We sell build-it-yourself drone kits through hobby shops and flying clubs.
We need a bare frame for a 5 inch freestyle quadcopter, flown by camera view; the owner adds motors, electronics and battery.

1. Volume is 5,000 frames a year, at a middle price.
2. The flying weight budget leaves 153 g for the frame without motor screws. Above 200 g complete is unacceptable. Without propellers it must fit a 230 x 220 x 65 mm case.
3. Four 127 mm propellers must clear each other, the frame and the battery by 4 mm.
4. Each rotor pulls 18 N; its motor may then rise 1.2 mm at most. A knock of 100 N up or down at a motor must leave no lasting bend.
5. It carries 410 g of battery and action camera in a craft of 800 g. The battery is 75 x 35 x 35 mm, on a 20 mm strap. The action camera, 150 g, sits at the front and needs a steady picture.
6. Motors have M3 threads on 16 to 19 mm circles and 28 mm bells. Screws must enter them by 2.5 to 3.5 mm.
7. Flight boards have M3 holes on a 30.5 or 20 mm square and stack up to 24 mm high.
8. The flying camera is 19 mm wide with M2 side screws. Tilt and height are set by hand, height over 20 mm.
9. Video antenna: SMA bulkhead socket, 1/4-36 thread 11 mm long, flange 8 mm across flats. Receiver antenna: two legs in line, each needing a 3.8 mm hole. Both sit clear of the body.
10. It stands level with 12 mm under the body and lands on grass and concrete, in damp and dust. Touchdown surfaces must be replaceable.
11. Owners change a damaged arm with hand keys, without dismantling the rest. Keep the kinds of spares few.
12. The maker has general machining, sheet metal, moulding, printing, casting and finishing, with the usual hardware suppliers. It neither stocks nor cuts fibre laminates.

---

**Loads that size the frame**

Two cases govern the arms: 18 N of thrust, where stiffness counts, and a 100 N knock, where yield counts. At full thrust the payload presses on its support with 4 × 18 × 0.41 / 0.8 = 37 N. The 153 g budget is hard to reach in metal, so every plate has to earn its thickness.

**Where the rotors go**

The body is 36 mm wide, to carry a 30.5 mm board square and two rows of posts. With 4 mm of clearance, each rotor axis must stand at least 63.5 + 4 + 18 = 85.5 mm off the centre line. Lengthwise, 65.5 mm is enough.

A square X would use 85.5 mm both ways, which puts the motors 121 mm from the centre. A wide X, with the arms 37 degrees from the cross axis, meets both at 109.5 mm. The arm then stands 79 mm free of its clamp; in the square X it would be about 90 mm, and bend 1.5 times as much. I take the wide X. The axes lie at x ±87.5 and y ±65.9 mm.

**Boards inside, battery on top**

Slung underneath, a 35 mm battery with 12 mm of ground clearance would make the bare frame about 87 mm high, against 65 allowed. So the battery goes on a top deck, and the boards lie between two decks 29 mm apart. Nuts 1.5 mm high stand on the lower deck under caps 0.6 mm thick, and 0.2 mm of film lines the top deck, which leaves 26.7 mm for the stack. The strap passes through two long windows in the top deck.

**Four loose arms in a clamp**

A one-piece X plate would be simpler, but one bent arm would scrap it. Instead, four separate arms meet at the centre, 0.2 mm apart, between a small centre plate and the long lower deck. Three screws hold each arm and stop it from swinging. Turned over, the same arm fits the other hand, so one spare serves all four corners.

**Sheet and thickness**

Carbon laminate would be lighter for its stiffness, but this maker does not handle it. I choose aluminium 7075-T6, with a yield strength of about 500 MPa.

At 3.5 mm thick and about 12.5 mm wide, the arm's stiffness is 3EI/L³ = 3 × 71,700 × 44.7 / 79³ = 19.5 N/mm, so 18 N lifts the motor by 0.9 mm. A 3 mm arm would give 1.5 mm and fail. A 4 mm arm would add about 12 g over the set, on a frame that is already over budget. The 3.5 mm is faced from 4 mm sheet, equally from both sides to keep it flat.

In a 100 N knock the shank is worst about 60 mm from the motor: 6,000 N mm / (12.8 × 3.5² / 6) = 230 MPa. A 2.7 mm deep pocket in each root saves about 1.4 g an arm and leaves a 0.8 mm floor. I estimate up to about 420 MPa there, which rules out 6061.

Centre plate and decks are 1.5 mm. With 37 N in the middle of the top deck's 52 mm bay, 481 N mm falls on about 13.4 mm of remaining width: roughly 100 MPa.

**Touching down**

Each motor's four screws also clamp a hollow foot under the arm. The foot is 17.5 mm high and leaves 14.3 mm under the lowest screw heads of the body. Its screw seats are 1.5 mm thick, so an M3 x 8 screw enters the motor by 8 - 1.5 - 3.5 = 3 mm. At 0.3 N m a screw pulls about 500 N on some 13 mm² of seat, or 39 MPa. That calls for glass-filled nylon, PA6-GF30, not a soft plastic.

A 2 mm TPU skid covers the underside of the nose. TPU would creep under a tight screw, so two metal spacers carry the load past it.

**Holding camera and antennas**

The posts are 4.5 mm rounds, all alike, with two flats 4 mm long at mid-height for a 4 mm spanner. TPU sleeves with 4.2 mm bores grip them, so the camera brackets slide by hand and stay by friction; slotted side plates would weigh more and need screws. The brackets stand 19.4 mm apart at the camera and travel 23 mm. At the tail, two holders carry the receiver antenna behind the decks, and a bridge between the posts aims the video antenna back and up, 37 degrees above level.

**Making 5,000 a year**

The plates and arms are routed, which needs no form tool. Inside corners are at least 1.1 mm in radius, for a 2 mm cutter. A stamping die would fix the outline for a volume that hardly calls for it. The parts are tumbled and anodised against damp. Posts are turned from 6061 bar and their flats milled. The deck lining is knife-cut from film. Feet, skid, nut caps and soft brackets are injection moulded; at up to 45,000 of a kind a year, printing is too slow.

**Bought hardware and wires**

M3 button screws, self-clinching nuts and spacers are bought. Only three turns of M3 thread fit in a 1.5 mm deck, so nine hardened steel nuts are pressed into it. Motor wires lie on the arms and enter between the decks; tie slots hold the leads. The frame conducts, so the owner must keep solder joints off it. A short could set the battery alight, so both decks are lined with 0.2 mm self-adhesive TPU film on the side of the boards, and a TPU cap grips each nut. The films also grip the nuts below and the middle posts above, so they can't wander if the glue lets go. The owner pulls off the caps where board screws come through. The decks' cut edges stay bare, and so do their ends round the front and rear posts, where the films stop short of the soft brackets; the flying camera's contacts must be kept off them, so the kit still needs an insulating sleeve.

**Putting it together and opening it**

Four M3 x 12 screws stand up through the centre plate as studs. Arms and the lined lower deck drop over them, and the middle posts run down onto them. Nine clamp screws follow from below, then the caps on the nuts, the rear posts, the skid and the front posts. The soft brackets slide on, and the upper film is laid over the middle posts, sticky side up, before the top deck closes the frame. The film is then rubbed fast from the open sides. The lower screws are thread locked and the upper ones only patched, so the top deck comes off without turning the round posts.

**Check against the brief**

- **Cost:** not costed; parts and moulds must be priced, and the buyer's target asked.
- **Mass:** the 153 g budget is missed. I estimate 172 g without motor screws and 182 g with them; to be weighed. The 200 g limit isn't shown until the cradle and fixings are in. The decks, centre plate and arm pads must lose 19 g plus whatever a camera cradle and the boards' own fixings add; how has to be worked out against the knock and the motor rise, as thinner plates clamp the arms less stiffly.
- **Case:** met, at 208 x 192 x 54.7 mm; the camera cradle may add 10 mm of height at most.
- **Propeller clearance:** met, with 5.9 mm to the decks and at least 6.4 mm to the battery; the camera cradle must keep 4 mm off the discs too. Not shown between discs: play in the arms' holes can take 2 × 0.2 / 16 × 69 = 1.7 mm of the 4.8 mm, so they must fit closer.
- **Motor rise:** to be tested; about 1.0 mm once the clamp's give is included.
- **100 N knock:** to be tested, because the pocketed root has little in hand; if it bends, the pocket must be shallower.
- **Payload:** the top deck's strength is met. A safe hold for the action camera is missed: it has no mount of its own and is tied on through the deck's holes and windows; its steadiness is to be tested. It could shake loose and fall on someone, so a moulded cradle, screwed down at the front posts, must hold it, with a strap over the camera. The cradle's shape has to be worked out from the camera's size, which isn't settled yet, and from how softly it must sit for a steady picture.
- **Motors:** met, with slots for 16 to 19 mm circles, room for 28 mm bells and 3 mm of thread. If the nylon seats creep and the screws slacken in test, metal sleeves must bear them.
- **Boards:** met, both squares and 26.7 mm of height for stack and strap.
- **Camera:** width and tilt are met, at 19.4 mm and on the side screws; height is to be tested. The brackets travel 23 mm, but near either end of that travel a camera reaching over 8 mm behind its screws may touch a deck and need longer brackets.
- **Antennas:** met, with a 2.5 mm panel, an 8.1 mm hexagon and 3.8 mm eyes; the socket's axis clears the top deck by 12 mm, the legs' axis the lower deck by 9 mm.
- **Ground clearance and wear parts:** met, level on four equal feet, at 14.3 mm; feet and skid unscrew, with the front posts held. Damp is to be tested, as the motor screws are only blackened steel; if they rust, they must be stainless. Grit can pack the feet's open bores and must be picked out before a key goes in.
- **Arm change:** missed. The three screws come out from below, but a corner of the boards must be released too: on the 30.5 mm square its screw is one of the arm's three, and on the 20 mm square its head sits in a hole of the arm. The post is held by its flats while its locked screw is undone; a plain round would turn with the screw. The boards must be fixed to the lower deck with nothing reaching into the arms, and each arm's third screw must leave the 30.5 mm square. Its new place has to be worked out together with the pocketed root, which has little strength in hand.
- **Spares:** met for arms and camera brackets, where one kind serves both sides; the antenna holders are handed.

Some weak spots stay open. After a harder crash an aluminium arm stays bent where carbon would spring back or break. With 45 g at its end an arm rings near √(19,500 / 0.045) / 2π = 105 Hz, which the rotors cross at about 6,300 rpm, so the controller must filter it and the cradle keep it from the picture. The flying camera sits ahead of the decks, unguarded; the cradle must shield it. Feet and motor screws stay loose until the motors are on.

The model that follows still lacks the camera cradle, the lighter plates and the freed arms. Please don't release it for sale until all three are in, the other open points are settled and the frame so changed has passed the tests above.

design.py (build123d, millimetres) builds the pieces and their assembly, and ends with product, the parts list, where each made piece names the folder of its shop programs. Its other words: bodies: what moves as one, the first standing still; joins: how the copies of a body hold; joints: a tree, each at 0 in the pose drawn; holds_by: the pair that keeps a setting, or hand, or load; stops: copies that meet at the end of a range; order: each copy with the way it comes from, and how far; show: about six seconds of the product at work; hosted: borne by the machine named in part_of; part_of: the larger machine; carries: the load of its use; yearly: how many are made in a year; spec: the ratings, loads, sizes and flows of such a product; tools: tool points with their payload.

FILE: design.py
"""5 inch FPV quadcopter frame, sold bare: the owner adds motors, boards, camera and battery. +Y is the nose."""

import math

from build123d import *


# Sheets and levels
ARM_T, PLATE_T = 3.5, 1.5
END_PLATE_T = 2
FOOT_H = 17.5
STANDOFF_L = 29
ARM_Z = FOOT_H
CENTRE_PLATE_Z = ARM_Z - PLATE_T
DECK_Z = ARM_Z + ARM_T
END_PLATE_Z = DECK_Z - END_PLATE_T
BAY_Z = DECK_Z + PLATE_T
TOP_DECK_Z = BAY_Z + STANDOFF_L
ROOF_Z = TOP_DECK_Z + PLATE_T

# Holes
M3 = 3
M3_PITCH = 0.5
M3_CLEAR = 3.2
M2_CLEAR = 2.2
SPARE_HOLE = 3  # for cable ties
ACCESS_HOLE = 6.2  # passes an M3 screw's head
NUT_HOLE = 4.2
CORNER = 1.1  # the least inside radius, for a 2 mm cutter
LEAD_IN = 0.3
SOFT_GRIP = 0.3  # interference of the TPU pieces

# Screw patterns
STACK = 30.5  # flight controller standard, 30.5 x 30.5, M3; the boards' long screws take the place of these four
SMALL_STACK = 20  # flight controller standard, 20 x 20, M3
CLAMP_X, CLAMP_Y = 22.6, 11.8
POST_X = 14.5
FRONT_Y, MIDDLE_Y, REAR_Y = 85.5, 26, -71.8

# Outlines are lists of corners (x, y, radius); those of symmetric shapes give the right half.
DECK_HALF_W = 18
WAIST_X = 16.3
LOBE_TIP = (28.8, 10.4, 5)
LOBE_Y, LOBE_BLEND = 29.4, 3
THROAT_Y = 20.5
THROAT = [(17.6, LOBE_Y, 2), (13.2, LOBE_Y, 3), (4.7, THROAT_Y, 3)]
NOSE = [(DECK_HALF_W, 88.7, 1.2), (9.7, 90.8, 1.5), (7.9, 87.3, 1.2)]
NOSE_HOLES = [(0, 83.5), (0, 76.5)]

# Arm: X runs along it from the middle of the frame; the pad's corners count from the motor axis
MOTOR_R = 109.5
ARM_ANGLE = 37
ROOT_GAP = 0.1  # each root stays this far off the centre lines
ROOT_NOTCH = 3.4  # the four roots leave this hole for the middle screw
ROOT_POCKET = [(1.8, 4, 1.5), (4, 1.8, 1.5), (15.7, 1.8, 3), (20.3, 5.5, 1.5), (7, 18.8, 1.5), (1.8, 18.8, 1.5)]  # lightens the aluminium root between the plates
ROOT_POCKET_DEPTH = 2.7
ROOT_FLARE = [(36.6, 33.8, 8), (19.4, 27.7, 1.5)]
NECK_OUTER, NECK_INNER = (-24.5, -6, 6), (-24.5, 5.5, 6)
PAD = [(-11.5, 13.2, 6), (1.6, 13.2, 2.5), (2.9, 16.5, 0.6), (8.8, 14.5, 12), (12.8, 10.5, 0.5), (10.9, 8.3, 2), (11.8, 5.5, 2), (14.5, 5.4, 0.7)]
PAD_TIP = (16, 0, 16)
SHAFT_RELIEF = 7.8
MOTOR_CIRCLES = (16, 19)  # 22xx and 23xx motors, M3 on 16 to 19 mm
MOTOR_SLOT_R = sum(MOTOR_CIRCLES) / 4
MOTOR_SLOT_TRAVEL = (MOTOR_CIRCLES[1] - MOTOR_CIRCLES[0]) / 2

# Lower deck
TAIL = [(0, -74.3, 16), (7, -72.2, 1.2), (10.5, -78.6, 1.5), (15.9, -78, 2), (DECK_HALF_W, -76.5, 2)]
DECK_FRONT_WINDOW = [(2.6, 48.6, 1.2), (9.6, 45.8, 1.5), (9.6, 50.3, 1.2), (6.4, 51, 2), (6.4, 59.3, 2), (8.9, 62.4, 1.2), (6.6, 68.5, 10), (4.9, 71.8, 1.2), (2.6, 71.8, CORNER)]
DECK_FRONT_WAISTED = [(0, 27.1, 15), (4.8, 27.7, CORNER), (0.7, 34.5, 9), (5.4, 42, CORNER), (0, 43.6, 10)]
DECK_REAR_WAISTED = [(0, -44.6, 10), (5.2, -43.3, CORNER), (0.6, -35.6, 10), (5.1, -28.1, CORNER), (0, -27.2, 12)]
DECK_TAIL_WINDOW = [(6.3, -66.8, CORNER), (0, -60.3, CORNER)]
DECK_STACK_WINDOW = [(0, 7, CORNER), (5.6, 13.5, CORNER)]
TIE_SLOT_X, TIE_SLOT_Y, TIE_SLOT_L, TIE_SLOT_W = 9.1, 34.1, 6.2, 2.2
FRONT_BOARD_X, FRONT_BOARD_YS = 13.8, (36.6, 62.3)
REAR_BOARD_X, REAR_BOARD_YS = 9, (-35.4, -62.1)
LEAD_HOLE, LEAD_HOLE_Y = 5, -52

# End plate: the soft skid under the nose
END_PLATE_ROUND = 0.5
SPACER_D = 4.5  # two spacers carry the screws' load past the TPU
END_PLATE_BACK = [(14, 73.3, 4), (DECK_HALF_W, 77, 4)]
END_PLATE_WINDOW = [(6.4, 76.3, CORNER), (13.2, 76.3, 2), (15.1, 78.2, 1.2), (15.1, 80.2, CORNER), (11.2, 80.9, 4), (9.7, 84.4, 1.2), (6.4, 84.4, 1.2)]

# Top deck
TOP_HALF_W, EAR_HALF_W = 16.4, 17.8
EAR_RAMP, EAR_BLEND = 1.6, 1.5
TOP_TAIL = [(7.9, -75, 2.5), (7.9, -84.2, 0.3), (13, -83, 1.5), (EAR_HALF_W, -72.5, 3)]
EAR_ENDS = (-68.8, -29, -23, 23, 31, 70)
TOP_NOSE = [(EAR_HALF_W, 88.2, 1.5), (15.8, 89.5, 2), (10.8, 90.3, 1.2), (9.3, 86.3, 3), (5.5, 83.9, 5)]
TOP_HOLES = [(POST_X, 75.3), (10.2, -79.3)]
TOP_SIDE_WINDOWS = [
    [(3, 56.3, 3), (10.4, 39.8, CORNER), (8.4, 59.5, 1.2), (11.9, 62.2, 1.2), (10.3, 67.4, 1.5), (3, 71, 2)],
    [(10.6, -20.3, CORNER), (11.7, 0.7, 100), (10.6, 21.7, CORNER), (1.6, 0.7, 3)],
    [(3, -63.5, CORNER), (9.9, -52.8, 4), (9.9, -39.7, CORNER), (3, -43.1, 7)],
]
TOP_MIDDLE_WINDOWS = [
    [(4.2, 32.3, 1.5), (6.2, 35, 1.5), (0, 48.4, CORNER)],
    [(0, 9.4, CORNER), (5.6, 22.8, 1.5), (0, 26.8, 1.5)],
    [(4.4, -26.1, 1.5), (6.4, -22.6, 1.5), (0, -7.8, CORNER)],
]

# Standoff
STANDOFF_D = 4.5
STANDOFF_CHAMFER = 0.1
FLATS_W, FLATS_L = 4, 4  # for a 4 mm spanner, at mid-height, clear of both threads
TAP_DRILL = M3 - M3_PITCH
THREAD_DEPTH = 7.5  # at each end of a through hole

# Press nut, self-clinching, of the hardened stainless type for hard sheet
NUT_D, NUT_H = 6.3, 1.5
NUT_SHANK_L = 0.9

# Lining: self-adhesive film between the decks and the boards
FILM_T = 0.2
FILM_GAP = 0.5  # the lower film's holes are wider than the posts
FILM_YS = (-65.5, 73)  # ends clear of the soft brackets
NUT_COVER_T = 0.6

# Foot: a shell, clamped under the pad by the motor's four screws
DRAFT = 1
FOOT_D, FOOT_TIP_D = 28, 8
FOOT_DOME_R = 19.5
FOOT_RIM, FOOT_TIP_BLEND = 0.5, 2
FOOT_BORE_W, FOOT_BORE_DRAFT = 5.9, 0.5
FOOT_LIP = 0.3
FOOT_WALL, FOOT_COVE = 0.9, 0.4  # cored from above for even walls
FOOT_SEAT = 1.5  # a motor's usual M3 x 8 screw enters its base by 3
MOTOR_SEAT_Z = FOOT_H - FOOT_SEAT

# Soft brackets
SLEEVE_D = 6.6
SLEEVE_BORE = STANDOFF_D - SOFT_GRIP
CAMERA_W = 19.4  # 19 mm micro camera, M2 side screws
CAMERA_Z, CAMERA_REACH = BAY_Z + 12.5, 12.7
BRACKET_H, BRACKET_T = 6, 1.8
BRACKET_BLEND = 3
HOLDER_H, HOLDER_W = 4, 3.5
HOLDER_GAP = 14
HOLDER_ROOT_XS = (-3, 0.6)  # where its arm leaves the sleeve
HOLDER_KNEE, HOLDER_KNEE_R, HOLDER_REACH = 11, 3, 16
HOLDER_BLEND = 1.2
HOLDER_EYE_D, HOLDER_EYE_HOLE = 6, 3.8
MOUNT_H = 13
SMA_HOLE, SMA_HEX = 6.5, 8.1  # SMA bulkhead socket: 1/4-36 thread, 11 long, and a flange 8 across flats
SMA_PANEL = 2.5  # between flange and nut; 6 mm of thread stay free for the antenna
SMA_AT, SMA_ARCH_H = 6, 13.5  # up the plate: the socket's axis, and the arch round it
SMA_TILT = 53  # the socket's body and lead clear the deck by 21 along its axis
SMA_PLATE_H, SMA_PLATE_T = 8.4, 5
SMA_HEEL = (-7.7, 2.5)  # y and z of the slanted plate's lowest edge
MOUNT_BACK_X, MOUNT_FRONT_X, MOUNT_WEB_X = 9.7, 6.2, 10.6
MOUNT_WEB = [(10, SMA_HEEL[0], 4), (POST_X, -2.2, 0), (12.3, 1.5, 0)]
MOUNT_SHOULDER_X = 13.5
MOUNT_FLARE = 30  # room for the socket's lead
MOUNT_LAND = 0.3


def mirrored(corners):
    return [(-x, y, r) for x, y, r in reversed(corners)]


def symmetric(half):
    return half + mirrored([c for c in half if c[0]])


def profile(corners):
    """A polygon with each corner rounded to its radius."""
    with BuildSketch() as sketch:
        Polygon(*[(x, y) for x, y, _ in corners], align=None)
        for x, y, radius in corners:
            if radius:
                fillet(sketch.vertices().sort_by_distance((x, y, 0))[0], radius)
    return sketch.sketch


def pair(x, y):
    return [(-x, y), (x, y)]


def four(x, y):
    return pair(x, -y) + pair(x, y)


def on_arm(x, y, *rest):
    """A place on the frame, as it lies on the front right arm."""
    turned = Vector(x, y).rotate(Axis.Z, -ARM_ANGLE)
    return (turned.X, turned.Y, *rest)


def sleeve_mouths(piece):
    return piece.edges().filter_by(GeomType.CIRCLE).filter_by(lambda edge: math.isclose(edge.radius, SLEEVE_BORE / 2))


UP = (0, 0, 1)
NUT_PLACES = [(0, 0)] + four(STACK / 2, STACK / 2) + four(CLAMP_X, CLAMP_Y)
FRONT_POSTS, MIDDLE_POSTS, REAR_POSTS = pair(POST_X, FRONT_Y), four(POST_X, MIDDLE_Y), pair(POST_X, REAR_Y)
POSTS = REAR_POSTS + MIDDLE_POSTS + FRONT_POSTS
SMALL_STACK_PLACES = four(SMALL_STACK / 2, SMALL_STACK / 2)
LOBES = [(LOBE_TIP[0], -LOBE_TIP[1], LOBE_TIP[2]), (WAIST_X, 0, LOBE_BLEND), LOBE_TIP]
ARM_HEADINGS = (ARM_ANGLE, 180 - ARM_ANGLE, 180 + ARM_ANGLE, -ARM_ANGLE)


def make_arm():
    pad = [NECK_OUTER, *[(x, -y, r) for x, y, r in PAD], PAD_TIP, *reversed(PAD), NECK_INNER]
    root = [*ROOT_FLARE, *THROAT, (ROOT_GAP, THROAT_Y, 0), (ROOT_GAP, ROOT_GAP, 0), (WAIST_X, ROOT_GAP, 0)]  # the roots meet
    outline = profile([(MOTOR_R + x, y, r) for x, y, r in pad] + [on_arm(*corner) for corner in root])
    pocket = Pos(0, 0, ARM_T) * profile([on_arm(*corner) for corner in ROOT_POCKET])
    with BuildPart() as arm:
        extrude(outline, ARM_T, dir=UP)
        extrude(pocket, -ROOT_POCKET_DEPTH, dir=UP, mode=Mode.SUBTRACT)
        Hole(ROOT_NOTCH / 2)
        with Locations(on_arm(STACK / 2, STACK / 2), on_arm(CLAMP_X, CLAMP_Y), on_arm(POST_X, MIDDLE_Y)):
            Hole(M3_CLEAR / 2)
        with Locations(on_arm(SMALL_STACK / 2, SMALL_STACK / 2)):
            Hole(ACCESS_HOLE / 2)
        with BuildSketch():
            with Locations((MOTOR_R, 0)):
                Circle(SHAFT_RELIEF / 2)
                with PolarLocations(MOTOR_SLOT_R, 4, 45):
                    SlotCenterToCenter(MOTOR_SLOT_TRAVEL, M3_CLEAR)
        extrude(amount=ARM_T, mode=Mode.SUBTRACT)
    return arm.part


def make_centre_plate():
    outline = profile(symmetric([*[(x, -y, r) for x, y, r in reversed(THROAT)], *LOBES, *THROAT]))
    with BuildPart() as plate:
        extrude(outline, PLATE_T, dir=UP)
        with Locations(*NUT_PLACES, *MIDDLE_POSTS):
            Hole(M3_CLEAR / 2)
        with Locations(*SMALL_STACK_PLACES):
            Hole(ACCESS_HOLE / 2)
    return plate.part


def make_lower_deck():
    outline = profile(symmetric([*TAIL, (DECK_HALF_W, -LOBE_Y, LOBE_BLEND), *LOBES, (DECK_HALF_W, LOBE_Y, LOBE_BLEND), *NOSE]))
    windows = [profile(DECK_FRONT_WINDOW), profile(mirrored(DECK_FRONT_WINDOW))]
    windows += [profile(symmetric(half)) for half in (DECK_FRONT_WAISTED, DECK_REAR_WAISTED, DECK_TAIL_WINDOW)]
    windows += [Rot(0, 0, 90 * k) * profile(symmetric(DECK_STACK_WINDOW)) for k in range(4)]
    with BuildPart() as deck:
        extrude(outline, PLATE_T, dir=UP)
        for window in windows:
            extrude(window, PLATE_T, dir=UP, mode=Mode.SUBTRACT)
        with BuildSketch():
            with Locations(*pair(TIE_SLOT_X, TIE_SLOT_Y)):
                SlotOverall(TIE_SLOT_L, TIE_SLOT_W, rotation=90)
        extrude(amount=PLATE_T, mode=Mode.SUBTRACT)
        with Locations(*NUT_PLACES):
            Hole(NUT_HOLE / 2)
        with Locations(*POSTS, *SMALL_STACK_PLACES):
            Hole(M3_CLEAR / 2)
        with Locations(*NOSE_HOLES, *[p for y in REAR_BOARD_YS for p in pair(REAR_BOARD_X, y)]):
            Hole(SPARE_HOLE / 2)
        with Locations(*[p for y in FRONT_BOARD_YS for p in pair(FRONT_BOARD_X, y)]):
            Hole(M2_CLEAR / 2)
        with Locations((0, LEAD_HOLE_Y)):
            Hole(LEAD_HOLE / 2)
    return deck.part


def make_end_plate():
    """Its origin lies between its two screws."""
    back = Pos(0, -FRONT_Y)
    outline = back * profile(symmetric(END_PLATE_BACK + NOSE))
    windows = [back * profile(side) for side in (END_PLATE_WINDOW, mirrored(END_PLATE_WINDOW))]
    with BuildPart() as plate:
        extrude(outline, END_PLATE_T, dir=UP)
        fillet(plate.edges().group_by(Axis.Z)[0], END_PLATE_ROUND)
        for window in windows:
            extrude(window, END_PLATE_T, dir=UP, mode=Mode.SUBTRACT)
        with Locations(*pair(POST_X, 0)):
            Hole((SPACER_D - SOFT_GRIP) / 2)
        with Locations(back), Locations(*NOSE_HOLES):
            Hole(SPARE_HOLE / 2)
    return plate.part


def make_top_deck():
    flank = []
    for start, end in zip(EAR_ENDS[::2], EAR_ENDS[1::2]):  # the edge steps in between the screw ears
        flank += [(x, y, EAR_BLEND) for x, y in ((EAR_HALF_W, start), (TOP_HALF_W, start + EAR_RAMP), (TOP_HALF_W, end - EAR_RAMP), (EAR_HALF_W, end))]
    outline = profile(symmetric(TOP_TAIL + flank + TOP_NOSE))
    windows = [profile(side) for window in TOP_SIDE_WINDOWS for side in (window, mirrored(window))]
    windows += [profile(symmetric(half)) for half in TOP_MIDDLE_WINDOWS]
    with BuildPart() as deck:
        extrude(outline, PLATE_T, dir=UP)
        for window in windows:
            extrude(window, PLATE_T, dir=UP, mode=Mode.SUBTRACT)
        with Locations(*POSTS):
            Hole(M3_CLEAR / 2)
        with Locations(*[p for hole in TOP_HOLES for p in pair(*hole)]):
            Hole(SPARE_HOLE / 2)
    return deck.part


def deck_film(deck, post_hole):
    """A film with the deck's own outline and windows, between the front and rear posts."""
    rear, front = FILM_YS
    with BuildPart() as film:
        add(deck)
        for plane in (Plane((0, 0, FILM_T), z_dir=UP), Plane((0, rear, 0), z_dir=(0, -1, 0)), Plane((0, front, 0), z_dir=(0, 1, 0))):
            split(bisect_by=plane, keep=Keep.BOTTOM)
        with Locations(*MIDDLE_POSTS):
            Hole(post_hole / 2)
    return film.part


def make_lower_lining():
    """It grips the press nuts."""
    film = deck_film(make_lower_deck(), STANDOFF_D + FILM_GAP)
    with BuildPart() as lining:
        add(film)
        with Locations(*NUT_PLACES):
            Hole((NUT_D - SOFT_GRIP) / 2)
    return lining.part


def make_top_lining():
    """It grips the tops of the middle posts."""
    return deck_film(make_top_deck(), STANDOFF_D - SOFT_GRIP)


def make_nut_cover():
    """A cap that grips the nut; its origin lies on the nut's top."""
    bore_r = (NUT_D - SOFT_GRIP) / 2
    with BuildPart() as cover:
        with BuildSketch():
            Circle(bore_r + NUT_COVER_T)
        extrude(amount=NUT_COVER_T)
        with BuildSketch():
            Circle(bore_r + NUT_COVER_T)
            Circle(bore_r, mode=Mode.SUBTRACT)
        extrude(amount=FILM_T - NUT_H)
    return cover.part


def make_standoff():
    with BuildPart() as standoff:
        with BuildSketch():
            Circle(STANDOFF_D / 2)
        extrude(amount=STANDOFF_L)
        chamfer(standoff.edges().filter_by(GeomType.CIRCLE), STANDOFF_CHAMFER)
        with BuildSketch(Plane.XY.offset((STANDOFF_L - FLATS_L) / 2)):
            with Locations(*pair((FLATS_W + STANDOFF_D) / 2, 0)):
                Rectangle(STANDOFF_D, STANDOFF_D)
        extrude(amount=FLATS_L, mode=Mode.SUBTRACT)
        with Locations(Pos(0, 0, STANDOFF_L), Rot(180, 0, 0)):
            CounterBoreHole(TAP_DRILL / 2, M3 / 2, THREAD_DEPTH)
    return standoff.part


def foot_hollow(wall=FOOT_WALL):
    """The room inside the foot: its dome, less a jacket round each bore."""
    with BuildPart() as hollow:
        with BuildSketch(Plane.XZ):
            with BuildLine():
                brim, floor = (FOOT_D / 2 - wall, FOOT_H), (FOOT_TIP_D / 2 - wall / 2, wall)
                Polyline(brim, (0, FOOT_H), (0, wall), floor)
                RadiusArc(floor, brim, -(FOOT_DOME_R + wall))
            make_face()
        revolve(axis=Axis.Z)
        with BuildSketch(Plane.XY.offset(FOOT_H)):
            with PolarLocations(MOTOR_CIRCLES[0] / 2 + FOOT_D / 4, 4, 45):
                SlotCenterToCenter(FOOT_D / 2, FOOT_BORE_W + 2 * wall)
        extrude(amount=-FOOT_H, taper=-FOOT_BORE_DRAFT, mode=Mode.SUBTRACT)
        fillet(hollow.edges().filter_by(GeomType.BSPLINE) + hollow.edges().group_by(Axis.Z)[0], FOOT_COVE)
    return hollow.part


def make_foot():
    """Its tip is the origin."""
    widest = FOOT_H - FOOT_RIM
    hollow = foot_hollow()
    with BuildPart() as foot:
        with BuildSketch(Plane.XZ) as section:
            with BuildLine():
                Polyline((FOOT_D / 2 - FOOT_RIM, FOOT_H), (0, FOOT_H), (0, 0), (FOOT_TIP_D / 2, 0))
                RadiusArc((FOOT_TIP_D / 2, 0), (FOOT_D / 2, widest), -FOOT_DOME_R)
                RadiusArc((FOOT_D / 2, widest), (FOOT_D / 2 - FOOT_RIM, FOOT_H), -FOOT_RIM)
            make_face()
            fillet(section.vertices().sort_by_distance((FOOT_TIP_D / 2, 0, 0))[0], FOOT_TIP_BLEND)
        revolve(axis=Axis.Z)
        with BuildSketch(Plane.XY.offset(MOTOR_SEAT_Z)):
            with PolarLocations(MOTOR_SLOT_R, 4, 45):
                SlotCenterToCenter(MOTOR_SLOT_TRAVEL, FOOT_BORE_W)
        extrude(amount=-FOOT_H, taper=-FOOT_BORE_DRAFT, mode=Mode.SUBTRACT)
        dome = foot.faces().sort_by(SortBy.AREA)[-1]
        fillet([edge for edge in dome.edges() if edge.geom_type != GeomType.CIRCLE], FOOT_LIP)
        with BuildSketch(Plane.XY.offset(FOOT_H)):
            with PolarLocations(MOTOR_SLOT_R, 4, 45):
                SlotCenterToCenter(MOTOR_SLOT_TRAVEL, M3_CLEAR)
        extrude(amount=-FOOT_SEAT, mode=Mode.SUBTRACT)
        add(hollow, mode=Mode.SUBTRACT)
    return foot.part


BRACKET_INNER_X = -SLEEVE_D / 2
BRACKET_OUTER_X = BRACKET_INNER_X + BRACKET_T
BRACKET_BOSS_X = CAMERA_W / 2 - POST_X


def make_camera_bracket():
    """The right one, about the middle of its sleeve; turned over it is the left one."""
    with BuildPart() as bracket:
        with BuildSketch() as plan:
            Circle(SLEEVE_D / 2)
            with Locations((BRACKET_INNER_X, 0)):
                Rectangle(BRACKET_T, CAMERA_REACH, align=(Align.MIN, Align.MIN))
            fillet(plan.vertices().sort_by_distance((BRACKET_OUTER_X, SLEEVE_D / 2, 0))[0], BRACKET_BLEND)
        extrude(amount=BRACKET_H / 2, both=True)
        with BuildSketch(Plane.YZ.offset(BRACKET_BOSS_X)):
            with Locations((CAMERA_REACH, 0)):
                Circle(BRACKET_H / 2)
        extrude(amount=BRACKET_OUTER_X - BRACKET_BOSS_X)
        Hole(SLEEVE_BORE / 2)
        chamfer(sleeve_mouths(bracket), LEAD_IN)
        with Locations(Pos(0, CAMERA_REACH, 0) * Rot(0, 90, 0)):
            Hole(M2_CLEAR / 2)
    return bracket.part


HOLDER_INNER_X = HOLDER_GAP / 2 - POST_X


def make_antenna_holder_right():
    """About the foot of its sleeve. The eye takes one leg of the receiver's T antenna."""
    outer_x = HOLDER_INNER_X + HOLDER_W
    arm = profile([
        (HOLDER_ROOT_XS[0], 0, 0), (HOLDER_INNER_X, -HOLDER_KNEE, HOLDER_KNEE_R), (HOLDER_INNER_X, -HOLDER_REACH, 0),
        (outer_x, -HOLDER_REACH, 0), (outer_x, -HOLDER_KNEE, HOLDER_KNEE_R), (HOLDER_ROOT_XS[1], 0, 0),
    ])
    with BuildPart() as holder:
        with BuildSketch():
            Circle(SLEEVE_D / 2)
        extrude(amount=HOLDER_H)
        extrude(arm, HOLDER_H, dir=UP)
        with BuildSketch(Plane.YZ.offset(HOLDER_INNER_X)):
            with Locations((-HOLDER_REACH, HOLDER_EYE_D / 2)):
                Circle(HOLDER_EYE_D / 2)
        extrude(amount=HOLDER_W)
        fillet(holder.edges().filter_by(Axis.X).sort_by_distance((HOLDER_INNER_X, HOLDER_EYE_D / 2 - HOLDER_REACH, HOLDER_H))[0], HOLDER_BLEND)
        Hole(SLEEVE_BORE / 2)
        chamfer(sleeve_mouths(holder), LEAD_IN)
        with Locations(Pos(0, -HOLDER_REACH, HOLDER_EYE_D / 2) * Rot(0, 90, 0)):
            Hole(HOLDER_EYE_HOLE / 2)
    return holder.part


def make_antenna_holder_left():
    right = make_antenna_holder_right()
    with BuildPart() as holder:
        add(right)
        mirror(about=Plane.YZ, mode=Mode.REPLACE)
    return holder.part


SMA_RISE = Vector(0, math.cos(math.radians(SMA_TILT)), math.sin(math.radians(SMA_TILT)))
SMA_AXIS = SMA_RISE.rotate(Axis.X, 90)
PLATE_HEEL = Vector(0, *SMA_HEEL)
PLATE_BACK = PLATE_HEEL + SMA_AXIS * SMA_PLATE_T
PLATE_FRONT = PLATE_HEEL + SMA_RISE * SMA_PLATE_H
PLATE_TOP = PLATE_BACK + SMA_RISE * SMA_PLATE_H
SMA_PLANE = Plane(PLATE_HEEL + SMA_RISE * SMA_AT, x_dir=(1, 0, 0), z_dir=SMA_AXIS)
SMA_SEAT = SMA_PLANE.offset(SMA_PLATE_T - SMA_PANEL)


def mount_underside(reach=40):
    """The room below the antenna mount: a ramp up to the plate's back edge, and an arch between the webs."""
    with BuildPart() as room:
        with BuildSketch(Plane.YZ):
            Polygon((-reach, -reach), (reach, -reach), (reach, 0), (-SLEEVE_D / 2, 0), SMA_HEEL, (PLATE_BACK.Y, PLATE_BACK.Z), (-reach, PLATE_BACK.Z), align=None)
        extrude(amount=reach, both=True)
        sill = PLATE_HEEL - SMA_RISE * (PLATE_HEEL.Z / SMA_RISE.Z)
        for edge, half in ((sill, MOUNT_WEB_X), (PLATE_FRONT, MOUNT_FRONT_X)):
            with BuildSketch(Plane.XY.offset(edge.Z)):
                Polygon((-half, edge.Y), (half, edge.Y), (half, reach), (-half, reach), align=None)
        loft(ruled=True)
    return room.part


def make_antenna_mount():
    """Two sleeves, two webs and the slanted plate for the video antenna. The origin lies between the feet of the sleeves."""
    back, front = PLATE_BACK.Y + MOUNT_LAND, PLATE_FRONT.Y + MOUNT_LAND
    plan = profile(symmetric([(MOUNT_BACK_X, back, 2), *MOUNT_WEB, (MOUNT_FRONT_X, front, 0)]))
    shoulder = Vector(MOUNT_SHOULDER_X, -SLEEVE_D / 2, MOUNT_H)
    facet = Plane(shoulder, z_dir=(PLATE_TOP + (MOUNT_FRONT_X, 0, 0) - shoulder).cross(PLATE_BACK + (MOUNT_BACK_X, 0, 0) - shoulder))
    other_facet = Plane((-shoulder.X, shoulder.Y, shoulder.Z), z_dir=(-facet.z_dir.X, facet.z_dir.Y, facet.z_dir.Z))
    underside = mount_underside()
    with BuildPart() as mount:
        extrude(plan, MOUNT_H, dir=UP, taper=DRAFT)
        for plane in (Plane(PLATE_BACK, z_dir=SMA_AXIS), facet, other_facet):
            split(bisect_by=plane, keep=Keep.BOTTOM)
        with BuildSketch(Plane(PLATE_FRONT, x_dir=(1, 0, 0), z_dir=SMA_RISE)):
            Rectangle(2 * MOUNT_FRONT_X, 4 * SMA_PLATE_T)
        extrude(amount=SMA_PLATE_H, taper=-MOUNT_FLARE, mode=Mode.SUBTRACT)
        with BuildSketch():
            with Locations(*pair(POST_X, 0)):
                Circle(SLEEVE_D / 2 + MOUNT_H / 2 * math.tan(math.radians(DRAFT)))
        extrude(amount=MOUNT_H, taper=DRAFT)
        with BuildSketch(SMA_PLANE):
            with BuildLine():
                left, right = pair(MOUNT_FRONT_X, SMA_PLATE_H - SMA_AT)
                Polyline(left, *pair(MOUNT_FRONT_X, 0), right)
                ThreePointArc(left, (0, SMA_ARCH_H - SMA_AT), right)
            make_face()
        extrude(amount=SMA_PLATE_T)
        add(underside, mode=Mode.SUBTRACT)
        with BuildSketch(SMA_SEAT) as hexagon:  # keeps the socket from turning; its roof runs level, for the mould's slide
            RegularPolygon(SMA_HEX / 2, 6, major_radius=False, rotation=30)
        for way in (-SMA_AXIS, (0, 1, 0)):
            extrude(hexagon.sketch, SMA_PLATE_T, dir=way, mode=Mode.SUBTRACT)
        with Locations(SMA_PLANE):
            Hole(SMA_HOLE / 2)
        with Locations(*pair(POST_X, 0)):
            Hole(SLEEVE_BORE / 2)
        chamfer(sleeve_mouths(mount), LEAD_IN)
    return mount.part


def make_screw(length):
    """ISO 7380 M3 button head."""
    head_d, head_h, head_r, rim, crown_d, key, socket, point = 5.7, 1.65, 3.2, 0.25, 2.8, 2, 1.1, 0.35
    with BuildPart() as screw:
        with BuildSketch(Plane.XZ):
            with BuildLine():
                Polyline((crown_d / 2, head_h), (0, head_h), (0, -length), (M3 / 2 - point, -length), (M3 / 2, point - length), (M3 / 2, 0), (head_d / 2, 0), (head_d / 2, rim))
                RadiusArc((head_d / 2, rim), (crown_d / 2, head_h), -head_r)
            make_face()
        revolve(axis=Axis.Z)
        with BuildSketch(Plane.XY.offset(head_h)):
            RegularPolygon(key / 2, 6, major_radius=False)
        extrude(amount=-socket, mode=Mode.SUBTRACT)
    return screw.part


def make_press_nut():
    with BuildPart() as nut:
        with BuildSketch():
            Circle(NUT_D / 2)
        extrude(amount=NUT_H)
        with BuildSketch():
            Circle(NUT_HOLE / 2)
        extrude(amount=-NUT_SHANK_L)
        Hole(M3 / 2)
    return nut.part


def make_spacer():
    with BuildPart() as spacer:
        with BuildSketch():
            Circle(SPACER_D / 2)
        extrude(amount=END_PLATE_T)
        Hole(M3_CLEAR / 2)
    return spacer.part


if __name__ == "__main__":
    arm, foot, standoff, bracket, nut, spacer = make_arm(), make_foot(), make_standoff(), make_camera_bracket(), make_press_nut(), make_spacer()
    screw_6, screw_8, screw_12 = make_screw(6), make_screw(8), make_screw(12)  # lengths
    cover = make_nut_cover()
    over = Rot(180, 0, 0)
    arm_lies = (Pos(0, 0, ARM_Z), Pos(0, 0, DECK_Z) * over)
    assembly = Compound(children=[
        Pos(0, 0, CENTRE_PLATE_Z) * make_centre_plate(),  # Centre plate-1
        *[Rot(0, 0, heading) * arm_lies[k % 2] * arm for k, heading in enumerate(ARM_HEADINGS)],  # Arm
        Pos(0, 0, DECK_Z) * make_lower_deck(),  # Lower deck-1
        Pos(0, 0, BAY_Z) * make_lower_lining(),  # Lower lining-1
        Pos(0, FRONT_Y, END_PLATE_Z) * make_end_plate(),  # End plate-1
        Pos(0, 0, TOP_DECK_Z) * make_top_deck(),  # Top deck-1
        Pos(0, 0, TOP_DECK_Z - FILM_T) * make_top_lining(),  # Top lining-1
        *[Pos(x, y, BAY_Z) * standoff for x, y in POSTS],  # Standoff
        *[Rot(0, 0, heading) * Pos(MOTOR_R, 0, 0) * foot for heading in ARM_HEADINGS],  # Foot
        Pos(-POST_X, FRONT_Y, CAMERA_Z) * Rot(0, 180, 0) * bracket,  # Camera bracket-1
        Pos(POST_X, FRONT_Y, CAMERA_Z) * bracket,  # Camera bracket-2
        Pos(-POST_X, REAR_Y, BAY_Z) * make_antenna_holder_left(),  # Antenna holder left-1
        Pos(POST_X, REAR_Y, BAY_Z) * make_antenna_holder_right(),  # Antenna holder right-1
        Pos(0, REAR_Y, BAY_Z + HOLDER_H) * make_antenna_mount(),  # Antenna mount-1
        *[Pos(x, y, BAY_Z) * nut for x, y in NUT_PLACES],  # Press nut
        *[Pos(x, y, BAY_Z + NUT_H) * cover for x, y in NUT_PLACES],  # Nut cover
        *[Pos(x, y, END_PLATE_Z) * spacer for x, y in FRONT_POSTS],  # Spacer
        *[Pos(x, y, CENTRE_PLATE_Z) * over * screw_8 for x, y in NUT_PLACES],  # Screw M3x8, thread lock
        *[Pos(x, y, END_PLATE_Z) * over * screw_8 for x, y in FRONT_POSTS],  # Screw M3x8, thread lock
        *[Pos(x, y, CENTRE_PLATE_Z) * over * screw_12 for x, y in MIDDLE_POSTS],  # Screw M3x12, thread lock
        *[Pos(x, y, DECK_Z) * over * screw_8 for x, y in REAR_POSTS],  # Screw M3x8, thread lock
        *[Pos(x, y, ROOF_Z) * screw_6 for x, y in POSTS],  # Screw M3x6, nylon patch
        *[Rot(0, 0, heading) * Pos(MOTOR_R, 0, MOTOR_SEAT_Z) * place * over * screw_8 for heading in ARM_HEADINGS for place in PolarLocations(MOTOR_CIRCLES[0] / 2, 4, 45)],  # Motor screw M3x8, thread lock
    ])


def copies(name, first, last):
    return [f"{name}-{k}" for k in range(first, last + 1)]


# The sheet is sized for 18 N of thrust and a knock of 100 N at a motor, and for an action camera of 150 g on the nose.
SHEET = "aluminium 7075-T6"
FOOT_NYLON = "PA6-GF30"  # bears the motor screws' heads
PLATE = {"material": SHEET, "finish": "#4a4a4c anodised"}
SOFT = {"material": "TPU", "finish": "#262626 plastic"}
DOWN = (0, 0, -1)
CAMERA_DOWN, CAMERA_UP = BAY_Z + BRACKET_H / 2 - CAMERA_Z, TOP_DECK_Z - BRACKET_H / 2 - CAMERA_Z
CAMERA_SIDES = [("left", "Camera bracket-1", "Standoff-7", -POST_X), ("right", "Camera bracket-2", "Standoff-8", POST_X)]
THRUST = 18  # newtons, one 5 inch rotor at full power
PAYLOAD, FLYING_MASS = 0.41, 0.8  # kg: battery and action camera; the whole craft with them

product = {
    "name": "5 inch FPV quadcopter frame",
    "yearly": 5000,
    "part_of": "5 inch FPV quadcopter",
    "pieces": {
        "Arm": {"folder": "arm", **PLATE},
        "Centre plate": {"folder": "centre_plate", **PLATE},
        "Lower deck": {"folder": "lower_deck", **PLATE},
        "End plate": {"folder": "end_plate", **SOFT},
        "Top deck": {"folder": "top_deck", **PLATE},
        # The linings are self-adhesive film. The owner pulls off the nut covers where board screws come through
        "Lower lining": {"folder": "lower_lining", **SOFT},
        "Top lining": {"folder": "top_lining", **SOFT},
        "Nut cover": {"folder": "nut_cover", **SOFT},
        "Standoff": {"folder": "standoff", "material": "aluminium 6061-T6", "finish": "#2c2c2c anodised"},
        "Foot": {"folder": "foot", "material": FOOT_NYLON, "finish": "#262626 plastic"},
        "Camera bracket": {"folder": "camera_bracket", **SOFT},
        "Antenna holder left": {"folder": "antenna_holder_left", **SOFT},
        "Antenna holder right": {"folder": "antenna_holder_right", **SOFT},
        "Antenna mount": {"folder": "antenna_mount", **SOFT},
        "Press nut": {"bought": "CLINCH M3", "material": "stainless steel 420", "finish": "blackened steel"},
        "Spacer": {"bought": f"round spacer {SPACER_D} x {M3_CLEAR} x {END_PLATE_T}", "material": "aluminium 6061-T6", "finish": "#2c2c2c anodised"},
        # The frame's screws are tightened to 0.6 N m. Those from below get medium thread lock; the top deck's hold by a
        # nylon patch, which gives way first, so that the standoffs stay fast when the owner opens the bays.
        "Screw M3x8, thread lock": {"bought": "ISO7380 M3x8", "finish": "stainless steel 304"},
        "Screw M3x12, thread lock": {"bought": "ISO7380 M3x12", "finish": "stainless steel 304"},
        "Screw M3x6, nylon patch": {"bought": "ISO7380 M3x6", "finish": "stainless steel 304"},
        # They come with the frame and go into the owner's motors at 0.3 N m, which clamps and clocks the feet
        "Motor screw M3x8, thread lock": {"bought": "ISO7380 M3x8", "finish": "blackened steel", "hosted": True},
    },
    "bodies": {"frame": ["Centre plate-1"], **{f"{side} camera bracket": [copy] for side, copy, _, _ in CAMERA_SIDES}},
    "joins": [
        *[[nut, "Lower deck-1", "press"] for nut in copies("Press nut", 1, 9)],
        *[["Lower lining-1", nut, "press"] for nut in copies("Press nut", 1, 9)],
        *[["Top lining-1", post, "press"] for post in copies("Standoff", 3, 6)],
        *[[cover, nut, "press"] for cover, nut in zip(copies("Nut cover", 1, 9), copies("Press nut", 1, 9))],
        *[[spacer, "End plate-1", "press"] for spacer in copies("Spacer", 1, 2)],
        ["Antenna holder left-1", "Standoff-1", "press"],
        ["Antenna holder right-1", "Standoff-2", "press"],
        ["Antenna mount-1", "Standoff-1", "press"],
        ["Antenna mount-1", "Standoff-2", "press"],
    ],
    # The bare frame has no drives and no wiring. The camera's height is set by hand and kept by the sleeves' grip.
    # Each bracket can also be turned on its standoff until the camera ties the two together; only the slide is listed
    "joints": [{"name": f"camera height {side}", "type": "slide", "on": "frame", "moves": f"{side} camera bracket", "at": [x, FRONT_Y, CAMERA_Z], "axis": UP,
                "range": [CAMERA_DOWN, CAMERA_UP], "holds_by": [copy, post]} for side, copy, post, x in CAMERA_SIDES],
    "stops": [{"joint": f"camera height {side}", "at": end, "between": [copy, deck]}
              for side, copy, _, _ in CAMERA_SIDES for end, deck in ((CAMERA_DOWN, "Lower deck-1"), (CAMERA_UP, "Top deck-1"))],
    # The frame is built on a nest that carries the four pads and keys the heads of the standoffs' lower screws.
    # These screws stand as studs: arms and deck drop over them, the butting roots clock the arms, and each standoff is run down onto its stud.
    "order": [
        {"put": ["Centre plate-1"]},
        {"put": copies("Screw M3x12, thread lock", 1, 4), "from": DOWN, "travel": 25},
        *[{"put": [arm], "from": UP, "travel": 20} for arm in copies("Arm", 1, 4)],
        {"group": "deck", "steps": [{"put": ["Lower deck-1"]}, {"put": copies("Press nut", 1, 9), "from": UP, "travel": 10}, {"put": ["Lower lining-1"], "from": UP, "travel": 10}]},
        {"put": ["@deck"], "from": UP, "travel": 20},
        {"put": copies("Standoff", 3, 6), "from": UP, "travel": 20},
        {"put": copies("Screw M3x8, thread lock", 1, 9), "from": DOWN, "travel": 20},
        {"put": copies("Nut cover", 1, 9), "from": UP, "travel": 20},
        {"put": copies("Screw M3x8, thread lock", 12, 13), "from": DOWN, "travel": 20},
        {"put": copies("Standoff", 1, 2), "from": UP, "travel": 20},
        {"group": "skid", "steps": [{"put": ["End plate-1"]}, {"put": copies("Spacer", 1, 2), "from": UP, "travel": 10}]},
        {"put": ["@skid"], "from": DOWN, "travel": 20},
        {"put": copies("Screw M3x8, thread lock", 10, 11), "from": DOWN, "travel": 20},
        {"put": copies("Standoff", 7, 8), "from": UP, "travel": 20},
        {"put": ["Antenna holder left-1", "Antenna holder right-1"], "from": UP, "travel": 35},
        {"put": ["Antenna mount-1"], "from": UP, "travel": 35},
        {"put": copies("Camera bracket", 1, 2), "from": UP, "travel": 30},
        {"put": ["Top lining-1"], "from": UP, "travel": 20},
        {"put": ["Top deck-1"], "from": UP, "travel": 20},
        {"put": copies("Screw M3x6, nylon patch", 1, 8), "from": UP, "travel": 20},
        {"put": copies("Foot", 1, 4), "from": DOWN, "travel": 15},
        {"put": copies("Motor screw M3x8, thread lock", 1, 16), "from": DOWN, "travel": 30},
    ],
    "show": [{"move": {f"camera height {side}": height for side, _, _, _ in CAMERA_SIDES}, "seconds": 2} for height in (CAMERA_UP, CAMERA_DOWN, 0)],
    "tools": [{"on": "Top deck-1", "at": [0, 0, ROOF_Z], "payload_kg": PAYLOAD}],
    "carries": [{"on": ["Top deck-1"], "newtons": round(4 * THRUST * PAYLOAD / FLYING_MASS)}],  # the payload at full thrust
    "spec": {
        "grams": 153,
        "mates": [["Lower deck-1", f"holes {STACK}"], ["Lower deck-1", f"holes {SMALL_STACK}"]],
        "loads": [{"on": f"Arm-{k + 1}", "newtons": THRUST, "way": UP, "at": list(Vector(MOTOR_R, 0, DECK_Z).rotate(Axis.Z, heading))} for k, heading in enumerate(ARM_HEADINGS)],
    },
}
